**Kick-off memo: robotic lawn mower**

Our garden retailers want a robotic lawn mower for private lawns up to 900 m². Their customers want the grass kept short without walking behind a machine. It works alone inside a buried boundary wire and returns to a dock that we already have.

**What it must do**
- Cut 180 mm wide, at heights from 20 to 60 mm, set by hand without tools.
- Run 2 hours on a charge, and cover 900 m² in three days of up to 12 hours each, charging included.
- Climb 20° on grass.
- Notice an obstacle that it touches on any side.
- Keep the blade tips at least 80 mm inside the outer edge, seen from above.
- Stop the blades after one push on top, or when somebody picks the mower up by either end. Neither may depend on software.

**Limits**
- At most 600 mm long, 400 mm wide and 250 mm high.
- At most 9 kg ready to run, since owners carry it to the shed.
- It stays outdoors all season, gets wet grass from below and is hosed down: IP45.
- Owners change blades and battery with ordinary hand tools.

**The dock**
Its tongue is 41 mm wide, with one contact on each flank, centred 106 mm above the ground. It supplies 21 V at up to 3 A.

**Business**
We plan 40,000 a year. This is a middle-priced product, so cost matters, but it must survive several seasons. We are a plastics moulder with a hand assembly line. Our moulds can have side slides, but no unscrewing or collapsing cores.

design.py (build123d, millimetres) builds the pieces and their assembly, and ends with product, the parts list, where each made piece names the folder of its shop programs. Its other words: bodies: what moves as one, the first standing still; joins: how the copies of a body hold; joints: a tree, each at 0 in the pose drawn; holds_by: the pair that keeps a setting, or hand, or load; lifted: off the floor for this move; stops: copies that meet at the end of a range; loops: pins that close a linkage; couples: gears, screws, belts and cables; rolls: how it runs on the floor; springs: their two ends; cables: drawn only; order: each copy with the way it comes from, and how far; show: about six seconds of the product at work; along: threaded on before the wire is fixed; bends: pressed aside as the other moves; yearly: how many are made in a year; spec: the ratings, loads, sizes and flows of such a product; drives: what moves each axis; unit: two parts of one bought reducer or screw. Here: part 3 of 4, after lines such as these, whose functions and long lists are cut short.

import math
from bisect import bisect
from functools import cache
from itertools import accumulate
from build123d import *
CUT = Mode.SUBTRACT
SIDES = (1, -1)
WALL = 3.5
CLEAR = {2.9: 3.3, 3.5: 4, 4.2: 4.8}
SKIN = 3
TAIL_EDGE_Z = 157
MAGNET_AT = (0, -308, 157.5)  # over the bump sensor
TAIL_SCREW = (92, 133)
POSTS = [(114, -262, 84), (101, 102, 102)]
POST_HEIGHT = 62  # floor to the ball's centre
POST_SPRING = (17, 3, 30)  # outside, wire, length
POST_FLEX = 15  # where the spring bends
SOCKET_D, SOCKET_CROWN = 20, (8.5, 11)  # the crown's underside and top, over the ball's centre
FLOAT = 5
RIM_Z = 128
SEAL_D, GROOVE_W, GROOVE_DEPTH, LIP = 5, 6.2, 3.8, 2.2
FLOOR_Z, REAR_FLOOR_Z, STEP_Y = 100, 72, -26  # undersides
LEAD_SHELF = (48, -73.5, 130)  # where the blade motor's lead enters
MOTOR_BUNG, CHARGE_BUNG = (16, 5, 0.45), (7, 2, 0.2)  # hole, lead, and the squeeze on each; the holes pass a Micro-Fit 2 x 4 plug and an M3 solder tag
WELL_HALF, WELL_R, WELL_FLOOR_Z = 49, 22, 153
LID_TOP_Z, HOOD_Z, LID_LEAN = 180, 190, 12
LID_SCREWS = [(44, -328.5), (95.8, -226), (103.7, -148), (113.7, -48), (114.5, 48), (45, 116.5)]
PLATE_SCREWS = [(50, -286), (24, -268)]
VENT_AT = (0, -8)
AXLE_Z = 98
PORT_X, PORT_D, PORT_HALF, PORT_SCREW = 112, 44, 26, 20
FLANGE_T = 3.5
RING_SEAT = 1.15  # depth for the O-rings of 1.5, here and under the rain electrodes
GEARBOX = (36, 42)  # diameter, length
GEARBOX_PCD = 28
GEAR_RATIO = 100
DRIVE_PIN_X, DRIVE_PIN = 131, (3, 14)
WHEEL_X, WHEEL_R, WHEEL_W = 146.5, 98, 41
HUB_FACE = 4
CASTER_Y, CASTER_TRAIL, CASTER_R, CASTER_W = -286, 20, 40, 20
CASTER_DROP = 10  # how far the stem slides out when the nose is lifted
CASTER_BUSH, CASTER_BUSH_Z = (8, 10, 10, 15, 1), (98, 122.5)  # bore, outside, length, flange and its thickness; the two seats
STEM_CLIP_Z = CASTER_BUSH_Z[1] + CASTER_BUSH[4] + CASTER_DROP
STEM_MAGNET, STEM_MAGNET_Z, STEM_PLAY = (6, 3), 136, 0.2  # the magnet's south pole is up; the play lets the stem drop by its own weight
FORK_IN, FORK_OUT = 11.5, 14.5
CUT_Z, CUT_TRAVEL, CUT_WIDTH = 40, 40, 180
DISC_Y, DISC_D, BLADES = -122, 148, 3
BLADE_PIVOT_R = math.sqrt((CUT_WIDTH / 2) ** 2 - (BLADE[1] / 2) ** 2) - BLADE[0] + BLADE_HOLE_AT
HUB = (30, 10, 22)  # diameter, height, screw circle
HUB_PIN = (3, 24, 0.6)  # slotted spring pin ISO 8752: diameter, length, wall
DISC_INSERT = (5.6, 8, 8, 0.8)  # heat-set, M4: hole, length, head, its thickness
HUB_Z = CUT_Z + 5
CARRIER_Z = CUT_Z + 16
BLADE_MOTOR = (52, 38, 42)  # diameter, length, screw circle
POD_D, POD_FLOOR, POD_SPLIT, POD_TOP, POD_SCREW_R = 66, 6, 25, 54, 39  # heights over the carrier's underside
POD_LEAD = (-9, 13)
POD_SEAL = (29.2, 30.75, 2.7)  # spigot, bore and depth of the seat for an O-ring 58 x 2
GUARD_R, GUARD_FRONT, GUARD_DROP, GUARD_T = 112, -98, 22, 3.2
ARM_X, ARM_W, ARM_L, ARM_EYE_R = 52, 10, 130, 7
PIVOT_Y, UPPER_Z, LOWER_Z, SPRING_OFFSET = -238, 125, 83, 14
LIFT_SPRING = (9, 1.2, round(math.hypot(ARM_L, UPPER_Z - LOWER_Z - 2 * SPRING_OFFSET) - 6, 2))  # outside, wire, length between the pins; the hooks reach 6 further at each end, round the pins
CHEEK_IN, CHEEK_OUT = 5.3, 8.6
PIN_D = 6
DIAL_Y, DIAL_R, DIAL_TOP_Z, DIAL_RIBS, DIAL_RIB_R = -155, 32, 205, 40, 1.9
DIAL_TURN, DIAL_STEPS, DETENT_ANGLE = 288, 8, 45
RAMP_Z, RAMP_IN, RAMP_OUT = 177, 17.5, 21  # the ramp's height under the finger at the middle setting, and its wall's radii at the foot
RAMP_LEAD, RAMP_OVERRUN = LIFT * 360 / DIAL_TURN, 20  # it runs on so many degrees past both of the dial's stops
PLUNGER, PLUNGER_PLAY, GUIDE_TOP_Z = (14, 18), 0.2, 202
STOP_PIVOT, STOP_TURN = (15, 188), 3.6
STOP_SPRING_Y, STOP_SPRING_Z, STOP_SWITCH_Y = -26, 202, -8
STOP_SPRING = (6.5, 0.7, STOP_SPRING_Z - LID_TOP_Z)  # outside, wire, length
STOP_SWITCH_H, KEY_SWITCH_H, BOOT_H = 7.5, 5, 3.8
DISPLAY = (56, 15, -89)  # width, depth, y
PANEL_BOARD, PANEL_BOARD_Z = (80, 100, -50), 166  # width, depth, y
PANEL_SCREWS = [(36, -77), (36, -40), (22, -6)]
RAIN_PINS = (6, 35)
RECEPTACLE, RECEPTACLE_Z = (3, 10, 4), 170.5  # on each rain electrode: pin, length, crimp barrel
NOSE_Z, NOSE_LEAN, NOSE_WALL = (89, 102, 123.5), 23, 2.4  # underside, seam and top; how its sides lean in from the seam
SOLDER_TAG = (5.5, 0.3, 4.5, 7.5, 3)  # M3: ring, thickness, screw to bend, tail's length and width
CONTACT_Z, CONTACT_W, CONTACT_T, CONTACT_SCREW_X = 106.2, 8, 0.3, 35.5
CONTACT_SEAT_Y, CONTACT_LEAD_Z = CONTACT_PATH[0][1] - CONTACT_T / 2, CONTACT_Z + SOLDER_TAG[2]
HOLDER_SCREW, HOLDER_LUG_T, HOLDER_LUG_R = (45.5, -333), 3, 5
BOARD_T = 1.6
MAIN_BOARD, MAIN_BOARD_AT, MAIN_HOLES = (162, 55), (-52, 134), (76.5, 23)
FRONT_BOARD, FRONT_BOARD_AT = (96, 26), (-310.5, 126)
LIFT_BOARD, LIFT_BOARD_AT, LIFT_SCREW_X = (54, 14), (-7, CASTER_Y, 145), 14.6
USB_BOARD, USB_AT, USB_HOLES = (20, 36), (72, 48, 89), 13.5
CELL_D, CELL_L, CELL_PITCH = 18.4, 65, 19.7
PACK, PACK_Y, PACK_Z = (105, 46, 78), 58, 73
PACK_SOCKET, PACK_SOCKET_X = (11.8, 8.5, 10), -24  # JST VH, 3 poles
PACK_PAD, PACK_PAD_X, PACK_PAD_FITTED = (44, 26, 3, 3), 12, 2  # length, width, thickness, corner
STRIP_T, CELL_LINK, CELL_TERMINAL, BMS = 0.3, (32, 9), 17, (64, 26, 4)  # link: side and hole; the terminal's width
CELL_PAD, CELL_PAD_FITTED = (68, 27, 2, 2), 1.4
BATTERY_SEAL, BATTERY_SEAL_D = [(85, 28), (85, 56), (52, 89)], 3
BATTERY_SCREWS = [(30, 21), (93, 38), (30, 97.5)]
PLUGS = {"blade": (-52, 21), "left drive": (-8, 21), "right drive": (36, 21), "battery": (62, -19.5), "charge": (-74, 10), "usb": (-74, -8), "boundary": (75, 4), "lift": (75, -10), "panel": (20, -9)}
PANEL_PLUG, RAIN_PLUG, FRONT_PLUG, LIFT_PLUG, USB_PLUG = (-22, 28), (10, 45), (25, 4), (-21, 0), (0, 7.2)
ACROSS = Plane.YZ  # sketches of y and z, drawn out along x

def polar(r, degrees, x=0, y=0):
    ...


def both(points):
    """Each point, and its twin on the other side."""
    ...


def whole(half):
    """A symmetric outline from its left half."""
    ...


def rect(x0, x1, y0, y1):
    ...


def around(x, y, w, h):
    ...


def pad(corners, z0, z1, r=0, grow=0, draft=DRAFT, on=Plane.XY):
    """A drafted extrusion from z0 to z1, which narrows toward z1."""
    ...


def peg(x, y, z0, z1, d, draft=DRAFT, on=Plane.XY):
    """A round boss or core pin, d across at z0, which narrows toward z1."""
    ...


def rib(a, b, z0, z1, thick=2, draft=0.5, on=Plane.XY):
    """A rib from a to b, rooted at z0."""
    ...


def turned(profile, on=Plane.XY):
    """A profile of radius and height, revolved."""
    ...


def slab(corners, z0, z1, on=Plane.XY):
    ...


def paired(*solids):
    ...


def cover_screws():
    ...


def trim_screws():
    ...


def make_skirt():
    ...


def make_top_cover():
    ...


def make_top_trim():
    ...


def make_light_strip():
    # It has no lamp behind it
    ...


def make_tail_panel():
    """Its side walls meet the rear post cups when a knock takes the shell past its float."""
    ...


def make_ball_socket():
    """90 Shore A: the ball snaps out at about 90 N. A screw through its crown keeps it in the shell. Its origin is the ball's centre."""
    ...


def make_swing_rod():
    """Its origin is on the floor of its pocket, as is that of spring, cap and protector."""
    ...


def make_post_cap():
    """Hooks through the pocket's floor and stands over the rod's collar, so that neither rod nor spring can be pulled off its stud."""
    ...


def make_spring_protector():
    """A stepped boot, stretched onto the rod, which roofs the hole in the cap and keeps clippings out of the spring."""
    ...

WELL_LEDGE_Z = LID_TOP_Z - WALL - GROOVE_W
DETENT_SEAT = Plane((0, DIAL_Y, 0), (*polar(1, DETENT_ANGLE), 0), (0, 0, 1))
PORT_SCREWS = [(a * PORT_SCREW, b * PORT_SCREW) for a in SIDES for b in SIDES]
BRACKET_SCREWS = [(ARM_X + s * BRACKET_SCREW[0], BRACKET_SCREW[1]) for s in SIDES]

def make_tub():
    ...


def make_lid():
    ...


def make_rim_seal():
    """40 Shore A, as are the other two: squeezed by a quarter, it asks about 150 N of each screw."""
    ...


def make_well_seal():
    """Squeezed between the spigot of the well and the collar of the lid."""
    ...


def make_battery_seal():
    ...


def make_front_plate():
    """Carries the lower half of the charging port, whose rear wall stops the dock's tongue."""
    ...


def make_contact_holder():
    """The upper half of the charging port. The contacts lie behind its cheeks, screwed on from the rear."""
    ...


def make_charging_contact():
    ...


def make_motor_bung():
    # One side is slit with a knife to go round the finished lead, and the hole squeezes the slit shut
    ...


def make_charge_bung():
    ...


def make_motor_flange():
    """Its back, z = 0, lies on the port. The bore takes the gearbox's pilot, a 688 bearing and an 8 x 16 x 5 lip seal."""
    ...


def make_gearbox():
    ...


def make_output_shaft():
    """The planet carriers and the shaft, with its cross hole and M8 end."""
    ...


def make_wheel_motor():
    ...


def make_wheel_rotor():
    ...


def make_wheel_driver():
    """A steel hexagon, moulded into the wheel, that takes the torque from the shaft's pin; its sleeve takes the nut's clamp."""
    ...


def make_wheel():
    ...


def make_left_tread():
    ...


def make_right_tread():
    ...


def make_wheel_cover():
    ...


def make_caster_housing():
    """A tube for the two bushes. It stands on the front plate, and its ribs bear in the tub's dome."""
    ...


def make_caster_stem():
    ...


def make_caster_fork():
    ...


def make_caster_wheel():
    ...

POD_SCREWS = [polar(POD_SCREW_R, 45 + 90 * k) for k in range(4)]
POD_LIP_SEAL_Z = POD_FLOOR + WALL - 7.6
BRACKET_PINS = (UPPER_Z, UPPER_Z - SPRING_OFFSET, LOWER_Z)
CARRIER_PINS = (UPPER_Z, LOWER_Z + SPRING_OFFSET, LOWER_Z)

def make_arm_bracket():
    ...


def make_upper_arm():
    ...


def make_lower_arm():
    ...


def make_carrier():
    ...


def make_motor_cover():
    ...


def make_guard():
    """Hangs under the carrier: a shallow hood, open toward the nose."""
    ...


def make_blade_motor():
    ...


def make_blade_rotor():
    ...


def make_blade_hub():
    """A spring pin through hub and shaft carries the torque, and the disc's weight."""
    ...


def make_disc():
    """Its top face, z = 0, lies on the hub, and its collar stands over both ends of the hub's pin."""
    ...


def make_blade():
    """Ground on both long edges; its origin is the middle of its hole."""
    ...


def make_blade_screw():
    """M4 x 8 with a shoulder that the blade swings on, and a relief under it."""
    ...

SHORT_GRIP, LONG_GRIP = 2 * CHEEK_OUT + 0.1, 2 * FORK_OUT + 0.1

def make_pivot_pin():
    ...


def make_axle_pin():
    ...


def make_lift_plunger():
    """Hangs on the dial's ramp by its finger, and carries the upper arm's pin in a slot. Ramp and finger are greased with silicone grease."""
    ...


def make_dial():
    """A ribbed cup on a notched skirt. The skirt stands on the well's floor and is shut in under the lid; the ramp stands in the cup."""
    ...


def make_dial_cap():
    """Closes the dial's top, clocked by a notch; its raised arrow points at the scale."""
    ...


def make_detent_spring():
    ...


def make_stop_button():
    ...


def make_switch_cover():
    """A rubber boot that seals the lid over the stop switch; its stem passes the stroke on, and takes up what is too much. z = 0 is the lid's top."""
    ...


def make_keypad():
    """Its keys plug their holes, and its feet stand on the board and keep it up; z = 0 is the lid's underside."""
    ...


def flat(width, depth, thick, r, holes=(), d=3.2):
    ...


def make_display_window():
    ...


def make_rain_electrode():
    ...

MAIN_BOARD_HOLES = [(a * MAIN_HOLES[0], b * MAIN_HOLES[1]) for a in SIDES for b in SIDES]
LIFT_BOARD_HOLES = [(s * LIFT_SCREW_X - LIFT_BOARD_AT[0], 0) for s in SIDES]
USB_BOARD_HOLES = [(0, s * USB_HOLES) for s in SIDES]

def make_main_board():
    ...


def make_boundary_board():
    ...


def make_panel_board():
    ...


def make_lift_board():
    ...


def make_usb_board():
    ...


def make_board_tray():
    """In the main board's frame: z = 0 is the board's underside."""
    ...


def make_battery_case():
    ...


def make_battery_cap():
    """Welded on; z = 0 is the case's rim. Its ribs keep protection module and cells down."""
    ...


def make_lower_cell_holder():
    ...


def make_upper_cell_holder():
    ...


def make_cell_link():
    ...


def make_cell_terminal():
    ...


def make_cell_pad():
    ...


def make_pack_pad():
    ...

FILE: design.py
def make_battery_cover():
    """With the comb that lifts the grass behind the disc."""
    outline, top = whole([(101, 15.5), (101, 54), (54, 104)]), REAR_FLOOR_Z
    low, line = top - 5, whole(BATTERY_SEAL)
    with BuildPart() as cover:
        add(pad(outline, top, low, 5))
        add(pad(outline, top + 1, low + 2.6, 5, -2.2), mode=CUT)
        add(pad(line, low + 1, top, 9, 3.6) - pad(line, top + 1, low, 9, -3.6))
        add(paired(*(peg(x, y, low + 1, top, 9) for x, y in BATTERY_SCREWS), *(rib((x, PACK_Y - 16), (x, PACK_Y + 16), low + 1, PACK_Z) for x in (12, 36))))
        add(pad(line, top + 1, top - 2.3, 9, 1.95) - pad(line, top - 3, top + 2, 9, -1.85), mode=CUT)
        for x in range(-80, 81, 20):
            rear = min(90, 150 - abs(x))
            add(slab([(24, low + 1), (rear, low + 1), (rear - 4, low - 22), (rear - 14, low - 22)], x - 2, x + 2, ACROSS) & pad(around(x, 60, 2.4, 100), low + 1, low - 23, draft=0.7))
        add(paired(*(peg(x, y, top + 1, low - 1, CLEAR[3.5], -1) for x, y in BATTERY_SCREWS)), mode=CUT)
    return cover.part


# ---------------------------------------------------------------- bought parts, to their sizes


def round_part(profile):
    with BuildPart() as part:
        add(turned(profile))
    return part.part


def make_ring(bore, outside, height):
    return round_part([(bore / 2, 0), (outside / 2, 0), (outside / 2, height), (bore / 2, height)])


def make_spring(outside, wire, length):
    return make_ring(outside - 2 * wire, outside, length)


def make_screw(d, length, head, high, point):
    with BuildPart() as screw:
        add(turned([(0, -length), (d / 2 - point / 2, -length), (d / 2, point - length), (d / 2, 0), (head / 2, 0), (head / 2, high * 0.55), (head / 3, high), (0, high)]))
        add([pad(around(0, 0, a * d, b * d), high, high * 0.45, draft=5) for a, b in ((1, 0.25), (0.25, 1))], mode=CUT)
    return screw.part


def make_spring_pin(d, length, wall):
    with BuildPart() as pin:
        add(turned([(d / 2 - wall, 0), (d / 2 - wall / 2, 0), (d / 2, wall), (d / 2, length - wall), (d / 2 - wall / 2, length), (d / 2 - wall, length)]))
        add(slab(rect(0, d, -0.18, 0.18), 0, length), mode=CUT)
    return pin.part


def make_insert(hole, length, head, thick):
    # Its knurl, 6.3 across, melts into the boss and is left off
    return round_part([(2, 0), (hole / 2 + 0.04, 0), (hole / 2 + 0.04, length), (head / 2, length), (head / 2, length + thick), (2, length + thick)])


def make_flanged_bush(bore, outside, length, flange, thick):
    end = thick - length
    return round_part([(bore / 2, end), (outside / 2 - 0.45, end), (outside / 2, end + 0.8), (outside / 2, 0), (flange / 2, 0), (flange / 2, thick), (bore / 2 + 0.3, thick), (bore / 2, thick - 0.3)])


def make_solder_tag(ring, thick, bend, tail, width):
    with BuildPart() as tag:
        add([peg(0, 0, 0, thick, ring, 0), slab(rect(0, bend + thick / 2, -width / 2, width / 2), 0, thick), slab(around(bend, 0, thick, width), 0, tail + thick / 2)])
        add([peg(0, 0, -1, 1, 3.2, 0), peg(0, tail - width / 2, bend - 1, bend + 1, 1.4, 0, ACROSS)], mode=CUT)
    return tag.part


def make_receptacle(pin, length, barrel):
    """A sprung sleeve for a round pin; z = 0 is the end of its crimp barrel."""
    r = pin / 2 - 0.02
    return round_part([(0.6, 0), (0.9, 0), (0.9, barrel - 1), (r + 0.3, barrel), (r + 0.3, length), (r, length), (r, barrel + 0.1), (0.6, barrel - 0.9)])


def make_vent():
    return round_part([(0, 0), (6.35, 0), (6.35, 0.3), (0, 0.3)])


def make_nut():
    with BuildPart() as nut:
        with BuildSketch():
            RegularPolygon(6.5, 6, major_radius=False)
        extrude(amount=6.8)
        add(peg(0, 0, 6.8, 9.2, 12.2, 20))
        Hole(4)
    return nut.part


def make_clip(groove, outside, thick):
    with BuildPart() as clip:
        with BuildSketch():
            Circle(outside / 2)
            Circle(groove / 2, mode=CUT)
            Rectangle(outside, groove * 0.85, align=(Align.MIN, Align.CENTER), mode=CUT)
        extrude(amount=thick)
    return clip.part


def make_o_ring(bore, thick):
    with BuildPart() as ring:
        Torus(bore / 2 + thick / 2, thick / 2)
    return ring.part


def make_cell():
    r = CELL_D / 2
    return round_part([(0, 0), (r - 0.4, 0), (r, 0.5), (r, CELL_L - 1.7), (r - 0.4, CELL_L - 1.2), (3.3, CELL_L - 1.2), (3.3, CELL_L), (0, CELL_L)])


def make_dowel(d, length):
    return round_part([(0, 0), (d / 2 - 0.3, 0), (d / 2, 0.3), (d / 2, length - 0.3), (d / 2 - 0.3, length), (0, length)])


def make_protection_module():
    width, depth, height = PACK_SOCKET
    with BuildPart() as module:
        add(flat(*BMS, 1))
        add(slab(around(PACK_SOCKET_X, 0, width, depth), 1, 1 + height))
    return module.part


def make_stop_switch():
    with BuildPart() as switch:
        add(flat(12.8, 5.8, STOP_SWITCH_H - 1, 0.4))
        add(peg(0, 0, 1, STOP_SWITCH_H, 2.4, 0))
    return switch.part


def make_display():
    """The glass on its two rows of pins."""
    width, depth, _ = DISPLAY
    with BuildPart() as glass:
        add(slab(around(0, 0, width + 2, depth + 3), 6, 8.5))
        add([slab(around(0, s * (depth / 2 + 1), 30, 0.6), 0, 6) for s in SIDES])
    return glass.part


# ---------------------------------------------------------------- assembly

FLIP = Rot(180, 0, 0)
OUTWARD = {1: Rot(0, 90, 0), -1: Rot(0, -90, 0) * Rot(0, 0, 180)}
DRIVES = [Pos(s * PORT_X, 0, AXLE_Z) * OUTWARD[s] for s in SIDES]
WHEELS = [Pos(s * WHEEL_X, 0, AXLE_Z) * OUTWARD[s] for s in SIDES]
CASTER, DIAL = Pos(0, CASTER_Y, 0), Pos(0, DIAL_Y, 0)
POD, SPINDLE = Pos(0, DISC_Y, CARRIER_Z), Pos(0, DISC_Y, 0)
MOTOR_SEAT = POD * Pos(0, 0, POD_FLOOR + WALL)
MOTOR_SCREWS = [MOTOR_SEAT * Pos(*polar(BLADE_MOTOR[2] / 2, a)) for a in range(0, 360, 90)]
MAIN = Plane((0, *MAIN_BOARD_AT), (-1, 0, 0), (0, 1, 0)).location
FRONT = Plane((0, *FRONT_BOARD_AT), (-1, 0, 0), (0, 1, 0)).location
PANEL = Pos(0, PANEL_BOARD[2], PANEL_BOARD_Z)
LIFT_SENSOR = Pos(*LIFT_BOARD_AT) * Pos(0, 0, BOARD_T) * FLIP
BATTERY = Pos(0, PACK_Y, PACK_Z)
CARRIER_Y = PIVOT_Y + ARM_L
CASTER_AXLE = Pos(FORK_OUT, CASTER_Y + CASTER_TRAIL, CASTER_R) * OUTWARD[1]
PIVOTS = [Pos(s * (ARM_X + CHEEK_OUT), y, z) * OUTWARD[s] for y, heights in ((PIVOT_Y, BRACKET_PINS), (CARRIER_Y, CARRIER_PINS)) for z in heights for s in SIDES]
PIVOTS += [Pos(CHEEK_OUT, DIAL_Y, UPPER_Z) * OUTWARD[1]]
SPRING_ENDS = [(Vector(s * ARM_X, PIVOT_Y, BRACKET_PINS[1]), Vector(s * ARM_X, CARRIER_Y, CARRIER_PINS[1])) for s in SIDES]
BLADE_SEATS = [SPINDLE * Rot(0, 0, 360 * k / BLADES) * Pos(BLADE_PIVOT_R, 0, CUT_Z) for k in range(BLADES)]
CELL_Z = 2 + STRIP_T
CELL_TOP = CELL_Z + CELL_L
BMS_Z = CELL_TOP + STRIP_T + CELL_PAD_FITTED
TAG_Y = CONTACT_SEAT_Y + CONTACT_T
TUB_NOSE_Y = -313.9  # the front wall's inside, at the charging leads

if __name__ == "__main__":
    skirt, top_cover, top_trim, light_strip, tail_panel = make_skirt(), make_top_cover(), make_top_trim(), make_light_strip(), make_tail_panel()
    ball_socket, swing_rod, post_cap, protector, post_spring = make_ball_socket(), make_swing_rod(), make_post_cap(), make_spring_protector(), make_spring(*POST_SPRING)
    tub, lid, front_plate, contact_holder, contact = make_tub(), make_lid(), make_front_plate(), make_contact_holder(), make_charging_contact()
    rim_seal, well_seal, battery_seal, motor_bung, charge_bung = make_rim_seal(), make_well_seal(), make_battery_seal(), make_motor_bung(), make_charge_bung()
    flange, gearbox, output_shaft, wheel_motor, wheel_rotor = make_motor_flange(), make_gearbox(), make_output_shaft(), make_wheel_motor(), make_wheel_rotor()
    wheel, wheel_driver, left_tread, right_tread, wheel_cover = make_wheel(), make_wheel_driver(), make_left_tread(), make_right_tread(), make_wheel_cover()
    caster_housing, caster_stem, caster_fork, caster_wheel = make_caster_housing(), make_caster_stem(), make_caster_fork(), make_caster_wheel()
    bracket, upper_arm, lower_arm, carrier, guard, motor_cover = make_arm_bracket(), make_upper_arm(), make_lower_arm(), make_carrier(), make_guard(), make_motor_cover()
    blade_motor, blade_rotor, hub, disc, blade, blade_screw = make_blade_motor(), make_blade_rotor(), make_blade_hub(), make_disc(), make_blade(), make_blade_screw()
    pivot_pin, axle_pin, lift_spring = make_pivot_pin(), make_axle_pin(), make_spring(*LIFT_SPRING)
    plunger, dial, dial_cap, detent = make_lift_plunger(), make_dial(), make_dial_cap(), make_detent_spring()
    stop_button, stop_spring, switch_cover, stop_switch = make_stop_button(), make_spring(*STOP_SPRING), make_switch_cover(), make_stop_switch()
    keypad, window, display, electrode = make_keypad(), make_display_window(), make_display(), make_rain_electrode()
    main_board, boundary_board, panel_board, usb_board, tray = make_main_board(), make_boundary_board(), make_panel_board(), make_usb_board(), make_board_tray()
    battery_case, battery_cap, battery_cover, cell = make_battery_case(), make_battery_cap(), make_battery_cover(), make_cell()
    cell_link, cell_terminal, cell_pad, protection = make_cell_link(), make_cell_terminal(), make_cell_pad(), make_protection_module()
    lift_board, pack_pad, lower_holder, upper_holder = make_lift_board(), make_pack_pad(), make_lower_cell_holder(), make_upper_cell_holder()
    screw_29x8, screw_29x10, screw_35, screw_42 = make_screw(2.9, 8, 5.5, 2.4, 2.3), make_screw(2.9, 9.5, 5.5, 2.4, 2.3), make_screw(3.5, 13, 6.6, 2.9, 2.8), make_screw(4.2, 16, 8, 3.5, 3.4)
    screw_m3, screw_m4 = make_screw(3, 8, 5.6, 2.4, 0.5), make_screw(4, 12, 8, 3.1, 0.6)
    hub_pin, insert, nut, solder_tag, receptacle = make_spring_pin(*HUB_PIN), make_insert(*DISC_INSERT), make_nut(), make_solder_tag(*SOLDER_TAG), make_receptacle(*RECEPTACLE)
    washer, wave_washer, clip_5, clip_7 = make_ring(8.4, 16, 1.6), make_ring(8.4, 16, 0.5), make_clip(5, 11, 0.7), make_clip(7, 14, 0.9)
    inner_688, outer_688, caster_bush, lip_seal = make_ring(8, 10.6, 5), make_ring(11, 16, 5), make_flanged_bush(*CASTER_BUSH), make_ring(8, 16, 5)
    o_ring, pod_ring, screw_ring, motor_ring = make_o_ring(44, 2), make_o_ring(58, 2), make_o_ring(3, 1.5), make_o_ring(4, 1.5)
    drive_pin, stop_pin, magnet, stem_magnet, vent = make_dowel(*DRIVE_PIN), make_dowel(4, 70), make_dowel(10, 3), make_dowel(*STEM_MAGNET), make_vent()

    assembly = Compound(children=[
        Pos() * tub,  # Tub-1
        Pos() * lid,  # Lid-1
        *[Pos(x, y, RIM_Z + 3.5) * screw_42 for x, y in both(LID_SCREWS)],  # Lid screw
        Pos(0, 0, RIM_Z - GROOVE_DEPTH / 2) * rim_seal,  # Rim seal-1
        Pos(0, 0, WELL_LEDGE_Z + GROOVE_W / 2) * well_seal,  # Well seal-1
        Pos(*VENT_AT, REAR_FLOOR_Z + WALL) * vent,  # Vent-1
        Pos(*LEAD_SHELF) * Pos(0, 0, WALL) * motor_bung,  # Motor bung-1
        POD * Pos(*POD_LEAD, POD_TOP) * motor_bung,  # Motor bung-2

        *[Pos(s * CONTACT_SCREW_X, TUB_NOSE_Y, CONTACT_LEAD_Z) * Rot(-90, 0, 0) * charge_bung for s in SIDES],  # Charge bung
        Pos() * front_plate,  # Front plate-1
        *[Pos(x, y, FLOOR_Z - WALL) * FLIP * screw_35 for x, y in both(PLATE_SCREWS)],  # Plate screw
        Pos() * contact_holder,  # Contact holder-1
        *[Pos(x, y, NOSE_Z[1] + HOLDER_LUG_T) * screw_35 for x, y in both([HOLDER_SCREW])],  # Holder screw
        *[Pos(0, 0, CONTACT_Z) * Rot(0, turn, 0) * contact for turn in (0, 180)],  # Charging contact
        *[Plane((s * CONTACT_SCREW_X, TAG_Y, CONTACT_Z), (0, 0, 1), (0, 1, 0)).location * solder_tag for s in SIDES],  # Solder tag
        *[Pos(s * CONTACT_SCREW_X, TAG_Y + SOLDER_TAG[1], CONTACT_Z) * Rot(-90, 0, 0) * screw_29x8 for s in SIDES],  # Contact screw

        *[drive * flange for drive in DRIVES],  # Motor flange
        *[drive * gearbox for drive in DRIVES],  # Gearbox
        *[drive * output_shaft for drive in DRIVES],  # Output shaft
        *[drive * wheel_motor for drive in DRIVES],  # Wheel motor
        *[drive * wheel_rotor for drive in DRIVES],  # Wheel rotor
        *[drive * Pos(0, 0, -0.75) * o_ring for drive in DRIVES],  # Port O-ring
        *[drive * Pos(0, 0, 2.5) * outer_688 for drive in DRIVES],  # Axle bearing outer
        *[drive * Pos(0, 0, 2.5) * inner_688 for drive in DRIVES],  # Axle bearing inner
        *[drive * Pos(0, 0, 9) * lip_seal for drive in DRIVES],  # Lip seal
        *[drive * Pos(*polar(GEARBOX_PCD / 2, a), FLANGE_T) * screw_m3 for drive in DRIVES for a in range(45, 360, 90)],  # Gearbox screw, thread lock
        *[drive * Pos(*polar(GEARBOX_PCD / 2, a), RING_SEAT / 2) * screw_ring for drive in DRIVES for a in range(45, 360, 90)],  # Screw O-ring
        *[drive * Pos(a, b, FLANGE_T) * screw_35 for drive in DRIVES for a, b in PORT_SCREWS],  # Flange screw
        *[Pos(s * DRIVE_PIN_X, 0, AXLE_Z - 7) * drive_pin for s in SIDES],  # Drive pin
        *[place * wheel for place in WHEELS],  # Wheel
        *[place * wheel_driver for place in WHEELS],  # Wheel driver
        WHEELS[0] * left_tread,  # Left tread-1
        WHEELS[1] * right_tread,  # Right tread-1
        *[place * Pos(0, 0, HUB_FACE) * washer for place in WHEELS],  # Wheel washer
        *[place * Pos(0, 0, HUB_FACE + 1.6) * wave_washer for place in WHEELS],  # Wave washer
        *[place * Pos(0, 0, HUB_FACE + 2.1) * nut for place in WHEELS],  # Wheel nut
        *[place * wheel_cover for place in WHEELS],  # Wheel cover

        CASTER * caster_housing,  # Caster housing-1
        *[CASTER * Pos(0, 0, z) * Rot(turn, 0, 0) * caster_bush for z, turn in zip(CASTER_BUSH_Z, (180, 0))],  # Caster bush
        CASTER * caster_stem,  # Caster stem-1
        CASTER * Pos(0, 0, STEM_CLIP_Z) * clip_7,  # Stem clip-1
        CASTER * Pos(0, 0, STEM_MAGNET_Z) * stem_magnet,  # Stem magnet-1
        CASTER * caster_fork,  # Caster fork-1
        Pos(0, CASTER_Y + CASTER_TRAIL, CASTER_R) * OUTWARD[1] * caster_wheel,  # Caster wheel-1
        CASTER_AXLE * axle_pin,  # Axle pin-1
        CASTER_AXLE * Pos(0, 0, -LONG_GRIP - 0.72) * clip_5,  # Axle clip-1

        *[Pos(s * ARM_X, PIVOT_Y, 0) * bracket for s in SIDES],  # Arm bracket
        *[Pos(x, y, FLOOR_Z - WALL) * FLIP * screw_35 for x, y in both(BRACKET_SCREWS)],  # Bracket screw
        Pos(0, PIVOT_Y, UPPER_Z) * upper_arm,  # Upper arm-1
        Pos(0, PIVOT_Y, LOWER_Z) * lower_arm,  # Lower arm-1
        *[place * pivot_pin for place in PIVOTS],  # Pivot pin
        *[place * Pos(0, 0, -SHORT_GRIP - 0.72) * clip_5 for place in PIVOTS],  # Pivot clip
        *[Plane(a + (b - a).normalized() * PIN_D / 2, z_dir=b - a).location * lift_spring for a, b in SPRING_ENDS],  # Lift spring
        POD * carrier,  # Carrier-1
        POD * guard,  # Guard-1
        *[POD * Pos(x, y, -GUARD_T) * FLIP * screw_35 for x, y in POD_SCREWS],  # Guard screw
        POD * motor_cover,  # Motor cover-1
        POD * Pos(0, 0, POD_SPLIT - POD_SEAL[2] + 1.05) * pod_ring,  # Pod O-ring-1
        *[POD * Pos(x, y, POD_SPLIT + 2.5) * screw_35 for x, y in POD_SCREWS],  # Motor cover screw
        MOTOR_SEAT * blade_motor,  # Blade motor-1
        MOTOR_SEAT * blade_rotor,  # Blade rotor-1
        POD * Pos(0, 0, POD_LIP_SEAL_Z) * lip_seal,  # Spindle seal-1
        *[place * Pos(0, 0, -RING_SEAT / 2) * motor_ring for place in MOTOR_SCREWS],  # Motor O-ring
        *[place * Pos(0, 0, -WALL) * FLIP * screw_m4 for place in MOTOR_SCREWS],  # Motor screw, thread lock
        SPINDLE * Pos(0, 0, HUB_Z) * hub,  # Blade hub-1
        SPINDLE * Pos(0, HUB_PIN[1] / 2, HUB_Z + HUB[1] / 2) * Rot(90, 0, 0) * hub_pin,  # Hub pin-1
        SPINDLE * Pos(0, 0, HUB_Z) * disc,  # Disc-1
        *[SPINDLE * Pos(*polar(HUB[2] / 2, a), HUB_Z - WALL) * FLIP * screw_m4 for a in range(60, 360, 120)],  # Disc screw, thread lock
        *[place * Pos(0, 0, 1) * insert for place in BLADE_SEATS],  # Disc insert
        *[place * blade for place in BLADE_SEATS],  # Blade
        *[place * Pos(0, 0, -0.1) * FLIP * blade_screw for place in BLADE_SEATS],  # Blade screw, thread lock

        DIAL * plunger,  # Lift plunger-1
        DIAL * dial,  # Dial-1
        DIAL * dial_cap,  # Dial cap-1
        DETENT_SEAT.location * Pos(0, 0, WELL_FLOOR_Z) * detent,  # Detent spring-1

        Pos() * stop_button,  # Stop button-1
        Pos(-35, *STOP_PIVOT) * OUTWARD[1] * stop_pin,  # Stop pin-1
        Pos(0, STOP_SPRING_Y, LID_TOP_Z) * stop_spring,  # Stop spring-1
        Pos(0, STOP_SWITCH_Y, LID_TOP_Z) * switch_cover,  # Switch cover-1
        Pos(0, STOP_SWITCH_Y, PANEL_BOARD_Z + BOARD_T) * stop_switch,  # Stop switch-1
        Pos(0, 0, LID_TOP_Z - WALL) * keypad,  # Keypad-1
        Pos(0, DISPLAY[2], LID_TOP_Z - 0.6) * window,  # Display window-1
        Pos(0, DISPLAY[2], PANEL_BOARD_Z + BOARD_T) * display,  # Display-1
        *[Pos(x, y, HOOD_Z) * electrode for x, y in both([RAIN_PINS])],  # Rain electrode
        *[Pos(x, y, HOOD_Z - RING_SEAT / 2) * screw_ring for x, y in both([RAIN_PINS])],  # Electrode O-ring
        *[Pos(x, y, RECEPTACLE_Z) * receptacle for x, y in both([RAIN_PINS])],  # Rain receptacle
        PANEL * panel_board,  # Panel board-1
        *[Pos(x, y, PANEL_BOARD_Z) * FLIP * screw_29x10 for x, y in both(PANEL_SCREWS)],  # Panel screw
        MAIN * tray,  # Board tray-1
        MAIN * main_board,  # Main board-1
        *[MAIN * Pos(x, y, BOARD_T) * screw_29x8 for x, y in MAIN_BOARD_HOLES],  # Board screw
        FRONT * boundary_board,  # Boundary board-1
        LIFT_SENSOR * lift_board,  # Lift board-1
        *[LIFT_SENSOR * Pos(x, y, 0) * FLIP * screw_29x8 for x, y in LIFT_BOARD_HOLES],  # Lift board screw
        Pos(*USB_AT) * Pos(0, 0, BOARD_T) * FLIP * usb_board,  # USB board-1
        *[Pos(*USB_AT) * Pos(x, y, BOARD_T) * screw_29x10 for x, y in USB_BOARD_HOLES],  # USB screw

        BATTERY * battery_case,  # Battery case-1
        BATTERY * Pos(0, 0, PACK[2]) * battery_cap,  # Battery cap-1
        *[BATTERY * Pos(k * CELL_PITCH, s * CELL_PITCH / 2, CELL_Z + k % 2 * CELL_L) * Rot(k % 2 * 180, 0, 0) * cell for k in range(-2, 3) for s in SIDES],  # Cell
        BATTERY * Pos(0, 0, CELL_Z) * lower_holder,  # Lower cell holder-1
        BATTERY * Pos(0, 0, CELL_TOP) * FLIP * upper_holder,  # Upper cell holder-1
        *[BATTERY * Pos(k * CELL_PITCH, 0, z) * cell_link for k, z in ((-0.5, 2), (1.5, 2), (-1.5, CELL_TOP), (0.5, CELL_TOP))],  # Cell link
        *[BATTERY * Pos(k * CELL_PITCH, 0, z) * cell_terminal for k, z in ((-2, 2), (2, CELL_TOP))],  # Cell terminal
        BATTERY * Pos(0, 0, CELL_TOP + STRIP_T) * cell_pad,  # Cell pad-1
        BATTERY * Pos(0, 0, BMS_Z) * protection,  # Protection module-1
        BATTERY * Pos(PACK_PAD_X, 0, PACK[2] + 2) * pack_pad,  # Pack pad-1
        Pos() * battery_cover,  # Battery cover-1
        Pos(0, 0, REAR_FLOOR_Z - 1.15) * battery_seal,  # Battery seal-1
        *[Pos(x, y, REAR_FLOOR_Z - 5) * FLIP * screw_35 for x, y in both(BATTERY_SCREWS)],  # Battery screw

        *[Pos(*post) * post_spring for post in both(POSTS)],  # Post spring
        *[Pos(*post) * swing_rod for post in both(POSTS)],  # Swing rod
        *[Pos(*post) * post_cap for post in both(POSTS)],  # Post cap
        *[Pos(*post) * protector for post in both(POSTS)],  # Spring protector
        *[Pos(*post) * Pos(0, 0, POST_HEIGHT) * ball_socket for post in both(POSTS)],  # Ball socket
        *[Pos(*post) * Pos(0, 0, POST_HEIGHT + SOCKET_CROWN[0]) * FLIP * screw_35 for post in both(POSTS)],  # Socket screw
        Pos() * skirt,  # Skirt-1
        Pos() * top_cover,  # Top cover-1
        Pos() * top_trim,  # Top trim-1
        Pos() * light_strip,  # Light strip-1
        Pos() * tail_panel,  # Tail panel-1
        Pos(*MAGNET_AT) * magnet,  # Shell magnet-1
        *[Pos(*place) * FLIP * screw_35 for place in both(cover_screws())],  # Cover screw
        *[Pos(*place) * FLIP * screw_29x10 for place in both(trim_screws())],  # Trim screw
        *[Pos(x, y, TAIL_EDGE_Z - 0.55 - SKIN) * FLIP * screw_35 for x, y in both([TAIL_SCREW])],  # Tail screw
    ])

# ---------------------------------------------------------------- product

UP, DOWN, LEFT, RIGHT, REAR, NOSE = [0, 0, 1], [0, 0, -1], [1, 0, 0], [-1, 0, 0], [0, 1, 0], [0, -1, 0]
DARK, BLACK, SILVER, ORANGE, RED = "#4a4a48 plastic", "#1e1e1e plastic", "#b4babd paint", "#f28a1e plastic", "#d0201c plastic"
GEARMOTOR = "brushless planetary gear motor 36 mm, 18 V 20 W, 100:1, with Hall sensors"
SPINDLE_MOTOR = "brushless motor 52 mm, 18 V 50 W 2800 rpm, with Hall sensors"
ARM_SWING = round(math.degrees(math.asin(CUT_TRAVEL / 2 / ARM_L)), 2)
SWAY = round(math.degrees(math.asin(FLOAT / (POST_HEIGHT - POST_FLEX))))


def many(name, *numbers):
    """many("Pin", 1, 3) is Pin-1 to Pin-3."""
    return [f"{name}-{k}" for k in range(numbers[0], numbers[-1] + 1)]


def made(name, material, finish, **more):
    return {name: {"folder": name.split(",")[0].lower().replace(" ", "_"), "material": material, "finish": finish, **more}}


def bought(what, *names, **more):
    return {name: {"bought": what, **more} for name in names}


def thread(male, d, pitch, start, end):
    return {"male": male, "d": d, "pitch": pitch, "from": list(start), "to": list(end)}


def put(copies, way=None, travel=30, **more):
    return {"put": [copies] if isinstance(copies, str) else copies, **({"from": way, "travel": travel} if way else {}), **more}


def hinge(name, on, moves, at, axis, **more):
    return {"name": name, "type": "hinge", "on": on, "moves": moves, "at": list(at), "axis": axis, **more}


def wheel_drive(k, out):
    """The steps that build a gearmotor onto its flange and fit it to the tub."""
    inward = [-c for c in out]
    steps = [put(f"Motor flange-{k}"), put([f"Axle bearing outer-{k}", f"Axle bearing inner-{k}"], inward),
             put(many("Screw O-ring", 4 * k - 3, 4 * k), inward),
             put([f"{part}-{k}" for part in ("Gearbox", "Output shaft", "Wheel motor", "Wheel rotor")], inward, 70),
             put(many("Gearbox screw, thread lock", 4 * k - 3, 4 * k), out), put(f"Lip seal-{k}", out, 50), put(f"Port O-ring-{k}", inward, 110)]
    return [{"group": f"drive {k}", "steps": steps}, put(f"@drive {k}", out, 130), put(many("Flange screw", 4 * k - 3, 4 * k), out)]


def pinned(*numbers):
    """The steps that push pivot pins in from each side and clip them."""
    pins = [put([f"Pivot pin-{k}" for k in numbers if k % 2 == odd], way) for odd, way in ((1, LEFT), (0, RIGHT))]
    return [*pins, put([f"Pivot clip-{k}" for k in numbers], UP, 8)]


def wheel_on(k, tyre, out):
    # The wheel is moulded round its driver, and the tread round the wheel, not pushed on
    return [put(f"Drive pin-{k}", DOWN, 20), {"group": f"wheel {k}", "steps": [put(f"Wheel driver-{k}"), put(f"Wheel-{k}", out, 50), put(tyre, out, 50)]},
            *(put(copy, out, 50) for copy in (f"@wheel {k}", f"Wheel washer-{k}", f"Wave washer-{k}", f"Wheel nut-{k}", f"Wheel cover-{k}"))]


def plug(name, way=NOSE, pin=0):
    return ["chassis", list((MAIN * Pos(*PLUGS[name], 8) * Pos(0, pin)).position), way]


def cable(d, *points, finish="black plastic"):
    """Points on the chassis, unless they name their body."""
    return {"d": d, "finish": finish, "through": [p if isinstance(p[0], str) else ["chassis", *([list(p[:3]), p[3]] if len(p) > 3 else [list(p)])] for p in points]}


POST_BODIES = [f"post {k}" for k in range(1, 5)]
BALLS = [[x, y, floor + POST_HEIGHT] for x, y, floor in both(POSTS)]
SHAFT_END = WHEEL_X + HUB_FACE + 13 - PORT_X

product = {
    "name": "Riwall PRO robotic lawn mower",
    "yearly": 40000,
    "pieces": {
        **made("Skirt", "PP", DARK), **made("Top cover", "ABS", SILVER), **made("Top trim", "ASA", DARK), **made("Light strip", "PC", "#c9c9c4 plastic"),
        **made("Tail panel", "ASA", DARK), **made("Ball socket", "TPU", "black rubber"), **made("Swing rod", "PA6", BLACK), **made("Post cap", "PA6", BLACK),
        **made("Post spring", "stainless steel 304", "stainless steel"), **made("Spring protector", "rubber EPDM", "black rubber"),
        **made("Tub", "PP-GF30", BLACK), **made("Lid", "PC-ABS", BLACK), **made("Rim seal", "silicone", "black rubber"), **made("Well seal", "silicone", "black rubber"),
        **made("Motor bung", "rubber EPDM", "black rubber"), **made("Charge bung", "rubber EPDM", "black rubber"), **made("Wheel driver", "cold-heading steel C10C", "zinc steel"),
        **made("Front plate", "PP-GF30", BLACK), **made("Contact holder", "ABS V0", BLACK), **made("Charging contact", "phosphor bronze", "nickel", flexible=True),
        **made("Motor flange", "PA6-GF30", BLACK), **made("Wheel", "PP-GF30", BLACK), **made("Left tread", "TPE", BLACK), **made("Right tread", "TPE", BLACK), **made("Wheel cover", "ASA", DARK),
        **made("Caster housing", "PA6-GF30", BLACK), **made("Caster stem", "stainless steel 304", "stainless steel"), **made("Caster fork", "PA6-GF30", BLACK),
        **made("Caster wheel", "PA6", BLACK), **made("Axle pin", "stainless steel 304", "stainless steel"), **made("Pivot pin", "stainless steel 304", "stainless steel"),
        **made("Arm bracket", "PA6-GF30", BLACK), **made("Upper arm", "PA6-GF30", BLACK), **made("Lower arm", "PA6-GF30", BLACK),
        **made("Lift spring", "stainless steel 304", "stainless steel"), **made("Carrier", "PA6-GF30", BLACK), **made("Guard", "PA6-GF30", BLACK), **made("Motor cover", "PA6-GF30", BLACK),
        **made("Blade hub", "aluminium 6061-T6", "aluminium"), **made("Disc", "PA6-GF30", BLACK), **made("Blade", "stainless steel 420", "stainless steel"),
        **made("Blade screw, thread lock", "stainless steel 304", "stainless steel"), **made("Lift plunger", "acetal (POM)", BLACK), **made("Dial", "ASA", ORANGE), **made("Dial cap", "ASA", ORANGE),
        **made("Detent spring", "stainless spring steel 301", "stainless steel", flexible=True), **made("Stop button", "ASA", RED),
        **made("Stop spring", "stainless steel 304", "stainless steel"), **made("Switch cover", "silicone", "black rubber"), **made("Keypad", "silicone", "grey rubber"),
        **made("Display window", "PC", "clear"), **made("Rain electrode", "stainless steel 304", "stainless steel"),
        **made("Main board", "FR4", "green"), **made("Panel board", "FR4", "green"), **made("Boundary board", "FR4", "green"), **made("USB board", "FR4", "green"), **made("Lift board", "FR4", "green"),
        **made("Lower cell holder", "ABS V0", BLACK), **made("Upper cell holder", "ABS V0", BLACK),
        **made("Board tray", "ABS V0", BLACK), **made("Battery case", "ABS V0", BLACK), **made("Battery cap", "ABS V0", BLACK), **made("Cell link", "steel DC01", "nickel"),
        **made("Cell terminal", "steel DC01", "nickel"), **made("Cell pad", "foam", "black foam"), **made("Pack pad", "foam", "black foam"),
        **made("Battery cover", "PP-GF30", BLACK), **made("Battery seal", "silicone", "black rubber"),
        **bought(GEARMOTOR, "Gearbox", finish="steel", material="steel", grams=150, threads=[thread(False, 3, 0.5, (*polar(GEARBOX_PCD / 2, a), 0), (*polar(GEARBOX_PCD / 2, a), -7)) for a in range(45, 360, 90)]),
        **bought(GEARMOTOR, "Output shaft", finish="steel", material="steel", grams=140, threads=[thread(True, 8, 1.25, (0, 0, SHAFT_END), (0, 0, SHAFT_END - 15))]),
        **bought(GEARMOTOR, "Wheel motor", finish="zinc steel", material="steel", grams=200), **bought(GEARMOTOR, "Wheel rotor", finish="steel", material="steel", grams=80),
        **bought(SPINDLE_MOTOR, "Blade motor", finish="black paint", material="steel", grams=300,
                 threads=[thread(False, 4, 0.7, (*polar(BLADE_MOTOR[2] / 2, a), 0), (*polar(BLADE_MOTOR[2] / 2, a), 11)) for a in range(0, 360, 90)]),
        **bought(SPINDLE_MOTOR, "Blade rotor", finish="steel", material="steel", grams=120),
        **bought("TAPPING 4.2x16", "Lid screw"), **bought("TAPPING 2.9x8", "Board screw", "Lift board screw", "Contact screw"), **bought("TAPPING 2.9x9.5", "Panel screw", "USB screw", "Trim screw"),
        **bought("TAPPING 3.5x13", "Plate screw", "Holder screw", "Flange screw", "Bracket screw", "Guard screw", "Motor cover screw", "Battery screw", "Cover screw", "Tail screw", "Socket screw"),
        **bought("ISO7045 M3x8", "Gearbox screw, thread lock"), **bought("ISO7045 M4x12", "Motor screw, thread lock", "Disc screw, thread lock"),
        **bought("slotted spring pin ISO 8752 3 x 24, heavy duty, 6.32 kN in double shear", "Hub pin", finish="steel", material="spring steel", grams=0.8, flexible=True),
        **bought("headed heat-set insert M4 x 8, knurl 6.3, for a 5.6 hole", "Disc insert", finish="brass", material="brass C360", grams=1.1,
                 threads=[thread(False, 4, 0.7, (0, 0, 0), (0, 0, DISC_INSERT[1] + DISC_INSERT[3]))]),
        **bought("ISO7089 M8", "Wheel washer"), **bought("DIN137 M8", "Wave washer"), **bought("ISO7040 M8", "Wheel nut"),
        **bought("DIN6799 5", "Axle clip", "Pivot clip", finish="stainless steel"), **bought("DIN6799 7", "Stem clip", finish="stainless steel"),
        **bought("ISO2338 3x14", "Drive pin", finish="stainless steel"), **bought("knurled hinge pin 4 x 70", "Stop pin", finish="stainless steel", material="stainless steel 304", grams=7),
        **bought("BEARING 688", "Axle bearing outer", "Axle bearing inner"),
        **bought("flanged plain bush 8 x 10 x 10, flange 15, plastic", "Caster bush", finish="dark grey plastic", material="filled PA6 with solid lubricant", grams=0.55),
        **bought("solder tag M3, tail bent up 90 deg", "Solder tag", finish="tinned", material="brass C260", grams=0.1),
        **bought("crimp receptacle for a 3 mm pin", "Rain receptacle", finish="tinned", material="phosphor bronze", grams=0.25, flexible=True),
        **bought("ORING 44x2", "Port O-ring"), **bought("ORING 3x1.5", "Screw O-ring", "Electrode O-ring"), **bought("ORING 58x2", "Pod O-ring"), **bought("ORING 4x1.5", "Motor O-ring"),
        **bought("MAGNET 10x3", "Shell magnet"), **bought("MAGNET 6x3", "Stem magnet"), **bought("lithium-ion cell INR18650 in a steel can, 3.6 V 2.5 Ah", "Cell", finish="green plastic", material="steel", grams=45),
        **bought("rotary shaft seal 8 x 16 x 5, NBR", "Lip seal", "Spindle seal", finish="black rubber", material="rubber NBR", grams=2),
        **bought("weldable vent membrane on PP fleece, 12.7 mm", "Vent", finish="white plastic", material="PP", grams=0.03),
        **bought("snap-action switch D2F-01F, 0.1 A 30 V, gold contacts, 0.74 N, on board pins", "Stop switch", finish="black plastic", material="PA6", grams=1),
        **bought("segment LCD glass 4 digits with symbols, 58 x 18", "Display", finish="#8d9a86 plastic", material="glass", grams=8),
        **bought("5S lithium battery protection module 18 V 15 A, with balancer, thermistor and JST VH socket", "Protection module", finish="green plastic", material="FR4", grams=12),
    },
    "bodies": {
        "chassis": ["Tub-1"],
        **{f"{side} wheel": [f"{side.title()} tread-1", *(f"{part}-{k}" for part in ("Wheel", "Wheel driver", "Output shaft", "Axle bearing inner", "Drive pin", "Wheel washer", "Wave washer", "Wheel nut", "Wheel cover"))]
           for k, side in ((1, "left"), (2, "right"))},
        "left rotor": ["Wheel rotor-1"], "right rotor": ["Wheel rotor-2"],
        "caster fork": ["Caster fork-1", "Caster stem-1", "Stem clip-1", "Stem magnet-1", "Axle pin-1", "Axle clip-1"],
        "caster wheel": ["Caster wheel-1"],
        "upper arm": ["Upper arm-1", "Pivot pin-13", "Pivot clip-13"], "lower arm": ["Lower arm-1"],
        "carrier": ["Carrier-1", "Guard-1", "Motor cover-1", "Pod O-ring-1", "Blade motor-1", "Motor bung-2", "Spindle seal-1", *many("Guard screw", 1, 4), *many("Motor cover screw", 1, 4),
                    *many("Motor screw, thread lock", 1, 4), *many("Motor O-ring", 1, 4), *many("Pivot pin", 7, 12), *many("Pivot clip", 7, 12)],
        "disc": ["Blade rotor-1", "Blade hub-1", "Hub pin-1", "Disc-1", *many("Disc screw, thread lock", 1, 3), *many("Disc insert", 1, 3), *many("Blade screw, thread lock", 1, 3)],
        **{f"blade {k}": [f"Blade-{k}"] for k in (1, 2, 3)},
        "plunger": ["Lift plunger-1"], "dial": ["Dial-1", "Dial cap-1"], "stop button": ["Stop button-1"],
        **{body: [f"Swing rod-{k}", f"Spring protector-{k}"] for k, body in enumerate(POST_BODIES, 1)},
        "shell": ["Skirt-1", "Top cover-1", "Top trim-1", "Light strip-1", "Tail panel-1", "Shell magnet-1", *many("Ball socket", 1, 4), *many("Socket screw", 1, 4),
                  *many("Cover screw", 1, 8), *many("Trim screw", 1, 6), *many("Tail screw", 1, 2)],
    },
    "joins": [
        ["Vent-1", "Tub-1", "weld"], ["Well seal-1", "Tub-1", "press"], ["Display window-1", "Lid-1", "glue"], ["Switch cover-1", "Lid-1", "press"], ["Stop pin-1", "Lid-1", "press"],
        ["Display-1", "Panel board-1", "solder"], ["Stop switch-1", "Panel board-1", "solder"], *([copy, "Lid-1", "press"] for copy in many("Rain electrode", 1, 2)),
        *([f"Rain receptacle-{k}", f"Rain electrode-{k}", "press"] for k in (1, 2)), *([copy, "Tub-1", "press"] for copy in ("Motor bung-1", *many("Charge bung", 1, 2))),
        ["Motor bung-2", "Motor cover-1", "press"], ["Spindle seal-1", "Carrier-1", "press"], ["Hub pin-1", "Blade hub-1", "press"], ["Hub pin-1", "Blade rotor-1", "press"],
        # The bearings' inner rings are a light transition fit
        *([f"{a}-{k}", f"{b}-{k}", "press"] for k in (1, 2) for a, b in (("Axle bearing outer", "Motor flange"), ("Lip seal", "Motor flange"), ("Axle bearing inner", "Output shaft"), ("Drive pin", "Output shaft"))),
        *([f"Wheel-{k}", f"Wheel driver-{k}", "overmould"] for k in (1, 2)), ["Left tread-1", "Wheel-1", "overmould"], ["Right tread-1", "Wheel-2", "overmould"],
        *([f"Wheel cover-{k}", f"Wheel-{k}", "snap"] for k in (1, 2)),
        *([copy, "Caster housing-1", "press"] for copy in many("Caster bush", 1, 2)), ["Caster fork-1", "Caster stem-1", "press"], ["Stem magnet-1", "Caster stem-1", "glue"],
        # The knurled inserts are pressed in hot
        *([copy, "Disc-1", "press"] for copy in many("Disc insert", 1, 3)), ["Dial cap-1", "Dial-1", "glue"],
        ["Battery cap-1", "Battery case-1", "weld"], ["Protection module-1", "Cell pad-1", "glue"], ["Cell pad-1", "Cell link-4", "glue"], ["Pack pad-1", "Battery cap-1", "glue"],
        *([strip, f"Cell-{k}", "weld"] for strip, first, last in (("Cell terminal-1", 1, 2), ("Cell link-1", 3, 6), ("Cell link-2", 7, 10), ("Cell link-3", 1, 4), ("Cell link-4", 5, 8), ("Cell terminal-2", 9, 10))
          for k in range(first, last + 1)),
        # Each post spring's end coils are wound tight onto its two studs; a pull on the shell goes through the rod's collar and the cap
        *(join for k in range(1, 5) for join in ([f"Post spring-{k}", "Tub-1", "press"], [f"Post spring-{k}", f"Swing rod-{k}", "press"], [f"Post cap-{k}", "Tub-1", "snap"],
                                                  [f"Spring protector-{k}", f"Swing rod-{k}", "press"], [f"Ball socket-{k}", "Top cover-1" if k < 3 else "Skirt-1", "press"])),
        ["Light strip-1", "Top trim-1", "glue"], ["Shell magnet-1", "Top cover-1", "glue"],
    ],
    "joints": [
        *(hinge(f"{side} {name}", "chassis", f"{side} {body}", (s * x, 0, AXLE_Z), LEFT) for s, side in zip(SIDES, ("left", "right")) for name, body, x in (("drive", "wheel", WHEEL_X), ("motor", "rotor", 40))),
        # The ground holds the stem up against its collar; off the ground it drops, and takes its magnet away from the lift board
        {"name": "caster", "type": "turn-slide", "on": "chassis", "moves": "caster fork", "at": [0, CASTER_Y, FLOOR_Z], "axis": UP, "range": [-CASTER_DROP, 0], "holds_by": "load", "lifted": True},
        hinge("caster roll", "caster fork", "caster wheel", (0, CASTER_Y + CASTER_TRAIL, CASTER_R), LEFT),
        hinge("height dial", "chassis", "dial", (0, DIAL_Y, LID_TOP_Z), DOWN, range=[-DIAL_TURN / 2, DIAL_TURN / 2], holds_by=["Detent spring-1", "Dial-1"]),
        # The plunger's finger only rests on the dial's ramp, so the cutting unit can ride up over a bump, as far as its highest setting
        {"name": "lift", "type": "screw", "on": "dial", "moves": "plunger", "at": [0, DIAL_Y, RAMP_Z], "axis": UP, "pitch": RAMP_LEAD, "range": [-DIAL_TURN / 2, DIAL_TURN / 2]},
        hinge("upper arm", "chassis", "upper arm", (0, PIVOT_Y, UPPER_Z), LEFT, range=[-ARM_SWING, ARM_SWING]),
        hinge("lower arm", "chassis", "lower arm", (0, PIVOT_Y, LOWER_Z), LEFT, range=[-ARM_SWING, ARM_SWING]),
        hinge("carrier", "upper arm", "carrier", (0, CARRIER_Y, UPPER_Z), LEFT, range=[-ARM_SWING, ARM_SWING]),
        hinge("cutting disc", "carrier", "disc", (0, DISC_Y, CARRIER_Z), UP),
        *(hinge(f"blade {k}", "disc", f"blade {k}", tuple(place.position), UP) for k, place in enumerate(BLADE_SEATS, 1)),
        hinge("stop", "chassis", "stop button", (0, *STOP_PIVOT), LEFT, range=[0, STOP_TURN]),
        # The posts bend every way, and the shell rides on four balls; only the fore-and-aft sway is listed
        *(hinge("bump" if k == 1 else f"sway {k}", "chassis", f"post {k}", (x, y, floor + POST_FLEX), LEFT, range=[-SWAY, SWAY], flexes=f"Post spring-{k}") for k, (x, y, floor) in enumerate(both(POSTS), 1)),
        hinge("shell float", "post 1", "shell", BALLS[0], LEFT, range=[-SWAY, SWAY]),
    ],
    "stops": [
        *({"joint": "height dial", "at": s * DIAL_TURN / 2, "between": ["Dial-1", "Lid-1"]} for s in SIDES),
        *({"joint": "stop", "at": turn, "between": ["Stop button-1", "Lid-1"]} for turn in (0, STOP_TURN)),
        {"joint": "caster.slide", "at": 0, "between": ["Caster stem-1", "Caster bush-1"]}, {"joint": "caster.slide", "at": -CASTER_DROP, "between": ["Stem clip-1", "Caster bush-2"]},
    ],
    "loops": [
        {"between": ["lower arm", "carrier"], "at": [0, CARRIER_Y, LOWER_Z], "axis": LEFT},
        {"between": ["chassis", "plunger"], "type": "slot", "at": [0, DIAL_Y + PLUNGER[1] / 2 - 2, WELL_FLOOR_Z + 6], "axis": REAR, "along": UP},
        {"between": ["plunger", "upper arm"], "type": "slot", "at": [0, DIAL_Y, UPPER_Z], "axis": LEFT, "along": REAR},
        *({"between": [body, "shell"], "type": "ball", "at": ball, "axis": LEFT} for body, ball in zip(POST_BODIES[1:], BALLS[1:])),
    ],
    "couples": [
        *({"follows": f"{side} motor", "drive": f"{side} drive", "ratio": GEAR_RATIO, "between": [f"Wheel rotor-{k}", f"Output shaft-{k}"], "unit": True} for k, side in ((1, "left"), (2, "right"))),
    ],
    "bends": [["Detent spring-1", "Dial-1"], ["Switch cover-1", "Stop button-1"]],
    "springs": [
        *({"copy": f"Post spring-{k}", "from": ["chassis", [x, y, floor]], "to": [f"post {k}", [x, y, floor + POST_SPRING[2]]]} for k, (x, y, floor) in enumerate(both(POSTS), 1)),
        {"copy": "Stop spring-1", "from": ["chassis", [0, STOP_SPRING_Y, LID_TOP_Z]], "to": ["stop button", [0, STOP_SPRING_Y, STOP_SPRING_Z]]},
        *({"copy": f"Lift spring-{k}", "from": ["chassis", list(a + (b - a).normalized() * PIN_D / 2)], "to": ["carrier", list(b - (b - a).normalized() * PIN_D / 2)]} for k, (a, b) in enumerate(SPRING_ENDS, 1)),
    ],
    "rolls": {"along": NOSE, "wheels": [["left drive", "Left tread-1"], ["right drive", "Right tread-1"], ["caster roll", "Caster wheel-1"]]},
    "drives": [
        *({"joint": f"{side} drive", "by": [f"Wheel motor-{k}", f"Wheel rotor-{k}"], "rated": 3.5, "peak": 7, "speed": 205} for k, side in ((1, "left"), (2, "right"))),
        {"joint": "cutting disc", "by": ["Blade motor-1", "Blade rotor-1"], "rated": 0.17, "peak": 0.3, "speed": 16800},
    ],
    # Rails: the pack gives 18 V (21 V full), 15 A at most, through its protection module and the battery lead to the main board, fused at 10 A.
    # The dock's 21 V, 3 A comes from the two charging contacts through a diode and the charge switch, which closes by itself, so a flat pack charges too.
    # Logic rail, 18 V, 0.5 A: a switch that the power key or the dock closes and the controller holds. Off, the pack feeds nothing.
    # From it the main board makes 5 V, 1 A and 3.3 V, 0.5 A. USB socket: 5 V, 0.5 A, USB lead. The buzzer is on the main board, 3.3 V.
    # Motor rail, 18 V, 10 A: a switch that only the RUN latch on the panel board closes. The start key sets the latch; the stop switch, the lift board's Hall switch or a loss of power clears it; the controller only reads it.
    # Left and right wheel motor (1.6 A, peak 3 A) and blade motor (3.5 A, peak 6 A): a three-phase bridge each on the motor rail, and an 8-core lead for phases and Hall sensors.
    # With RUN cleared, a gate also shorts the windings of all three; the lift board's Hall switch (5 V, lift lead) does the same to the blade motor, and clears RUN over the panel lead, both without the controller.
    # Boundary coils and the Hall sensor for bumps: boundary board, 3.3 V, sensor lead. Display, keys, rain electrodes and stop switch: panel board, 3.3 V, panel lead.
    # Each lead is a round sheathed cable, its cores left undrawn
    "cables": [
        # The battery lead's loop lets the pack come out of its bay, and lie beside the mower, before it is unplugged
        cable(4, (PACK_SOCKET_X, PACK_Y, PACK_Z + BMS_Z + 1 + PACK_SOCKET[2], UP), (PACK_SOCKET_X, PACK_Y, 162, UP), (-8, 66, 178, [2, 1, 0]), (24, 79, 175, LEFT), (41, 62, 173, NOSE), (24, 45, 175, RIGHT),
              (-20, 44, 178, RIGHT), (-52, 46, 174), (-72, 42, 152), (-72, 16, 132), (-64, -16, 119), plug("battery")),
        *(cable(4, (s * 19, 0, AXLE_Z + GEARBOX[0] / 2, UP), (s * 19, 0, 132, UP), (-PLUGS[name][0], -22, 155, NOSE), plug(name)) for s, name in zip(SIDES, ("left drive", "right drive"))),
        # The blade motor's lead hangs in a U between its two bungs, which takes up the height setting
        cable(MOTOR_BUNG[1], *(["carrier", [x, DISC_Y + y, CARRIER_Z + z], way] for x, y, z, way in (
                  (*POD_LEAD, POD_FLOOR + WALL + BLADE_MOTOR[1], UP), (*POD_LEAD, POD_TOP + 2, UP), (4.5, 22.5, POD_TOP + 18.5, [3, 2, 0]), (18, 32, POD_TOP + 2, DOWN), (18, 32, 42, DOWN))),
              (33, -81, 80.5, [5, 3, 0]), (*LEAD_SHELF[:2], 98, UP), (*LEAD_SHELF[:2], 150, UP), (LEAD_SHELF[0], -54, 170, REAR), (64, -27, 170), (78, 0, 166, REAR), (62, 16, 161, RIGHT), (46, 0, 157, NOSE), plug("blade")),
        cable(3, ["chassis", list((FRONT * Pos(*FRONT_PLUG, 8)).position), REAR], (-44, -288, 128), (-72, -262, 122), (-80, -200, 120), (-88, -110, 122), (-93, -62, 134), (-95, -34, 137, REAR), (-85, -24, 138, LEFT), (-75, -34, 138, NOSE),
              plug("boundary")),
        cable(2.4, ["chassis", list((LIFT_SENSOR * Pos(*LIFT_PLUG, 8)).position), DOWN], (-36, -281, 122), (-54, -273, 118), (-72, -262, 117), (-80, -200, 115.5), (-88, -110, 117.5), (-93, -62, 128), (-93, -34, 129, REAR),
              (-84, -25, 126, LEFT), (-75, -34, 124, NOSE), plug("lift")),
        *(cable(CHARGE_BUNG[1], (s * CONTACT_SCREW_X, TAG_Y + SOLDER_TAG[3], CONTACT_LEAD_Z, REAR), (s * CONTACT_SCREW_X, -308, CONTACT_LEAD_Z, REAR), *way, (73, -261, z), (80, -200, z), (88, -110, z), (93, -62, z + 14), (93, -36, z + 22),
                (84, -24, z + 24, RIGHT), plug("charge", NOSE, s * 2), finish=finish)
          for s, z, way, finish in ((1, 122, [(37, -298, 110.5), (43, -287, 116), (55, -274, 121)], "red plastic"),
                                    (-1, 118, [(-33, -298, 109.5), (-26, -285, 113), (-16, -267, 118), (10, -262.5, 120), (50, -265, 118)], "black plastic"))),
        # The panel lead's loop lets the lid stand beside the tub while it is plugged in
        cable(3, ["chassis", list((PANEL * Pos(*PANEL_PLUG, -6)).position), DOWN], (-6, -24, 144, LEFT), (52, -22, 147, LEFT), (64, -21, 135, DOWN), (52, -20, 123, RIGHT), (-6, -20, 124, RIGHT), (-20, -34, 125, NOSE), plug("panel")),
        *(cable(1.2, (x, y, RECEPTACLE_Z, DOWN), (x, y - 7, 163), (x / 2, 8, 153), ["chassis", list((PANEL * Pos(RAIN_PLUG[0] + math.copysign(1, x), RAIN_PLUG[1], -6)).position), UP]) for x, y in both([RAIN_PINS])),
        cable(3, (USB_AT[0], USB_AT[1] - USB_PLUG[1], USB_AT[2] + 8, UP), (USB_AT[0], 30, 122), (USB_AT[0], -10, 126, NOSE), plug("usb")),
        # In the pack, down the channels between the holders' rings: minus, plus, and the four balancing taps
        cable(2.2, (-2.4 * CELL_PITCH, PACK_Y, PACK_Z + CELL_Z, UP), (-2.4 * CELL_PITCH, PACK_Y, PACK_Z + CELL_TOP - 1, UP), (-2 * CELL_PITCH, PACK_Y, PACK_Z + BMS_Z + 2.5, LEFT), (-BMS[0] / 2, PACK_Y, PACK_Z + BMS_Z + 2.5, LEFT)),
        cable(2.2, (2 * CELL_PITCH + 2, PACK_Y + 12, PACK_Z + CELL_TOP + 1.4, NOSE), (2 * CELL_PITCH + 2, PACK_Y + 2, PACK_Z + BMS_Z + 1, NOSE), (BMS[0] / 2, PACK_Y - 6, PACK_Z + BMS_Z + 2.5, RIGHT), finish="red plastic"),

        *(cable(0.8, *start, (k * CELL_PITCH - 3, PACK_Y + 18, PACK_Z + BMS_Z + 0.5), (k * CELL_PITCH - 4, PACK_Y + BMS[1] / 2, PACK_Z + BMS_Z + 3, NOSE), finish="white plastic")
          for k, start in (*((k, [(k * CELL_PITCH, PACK_Y + 15.7, PACK_Z + CELL_Z, UP), (k * CELL_PITCH, PACK_Y + 18, PACK_Z + CELL_TOP - 2, UP)]) for k in (-0.5, 1.5)),
                           *((k, [(k * CELL_PITCH + 3, PACK_Y + CELL_LINK[0] / 2 - 1, PACK_Z + CELL_TOP + 0.7, REAR)]) for k in (-1.25, 0.5)))),
    ],
    "order": [
        put("Tub-1"), put(["Vent-1", "USB board-1", "Lift board-1"], UP, 110), put(many("USB screw", 1, 2), UP, 60), put(many("Lift board screw", 1, 2), UP),
        *wheel_drive(1, LEFT), *wheel_drive(2, RIGHT),
        {"group": "caster bearing", "steps": [
            put("Caster housing-1"), put("Caster bush-1", DOWN), put("Caster bush-2", UP), put("Caster stem-1", DOWN, 50), put("Stem magnet-1", UP), put("Stem clip-1", RIGHT, 25)]},
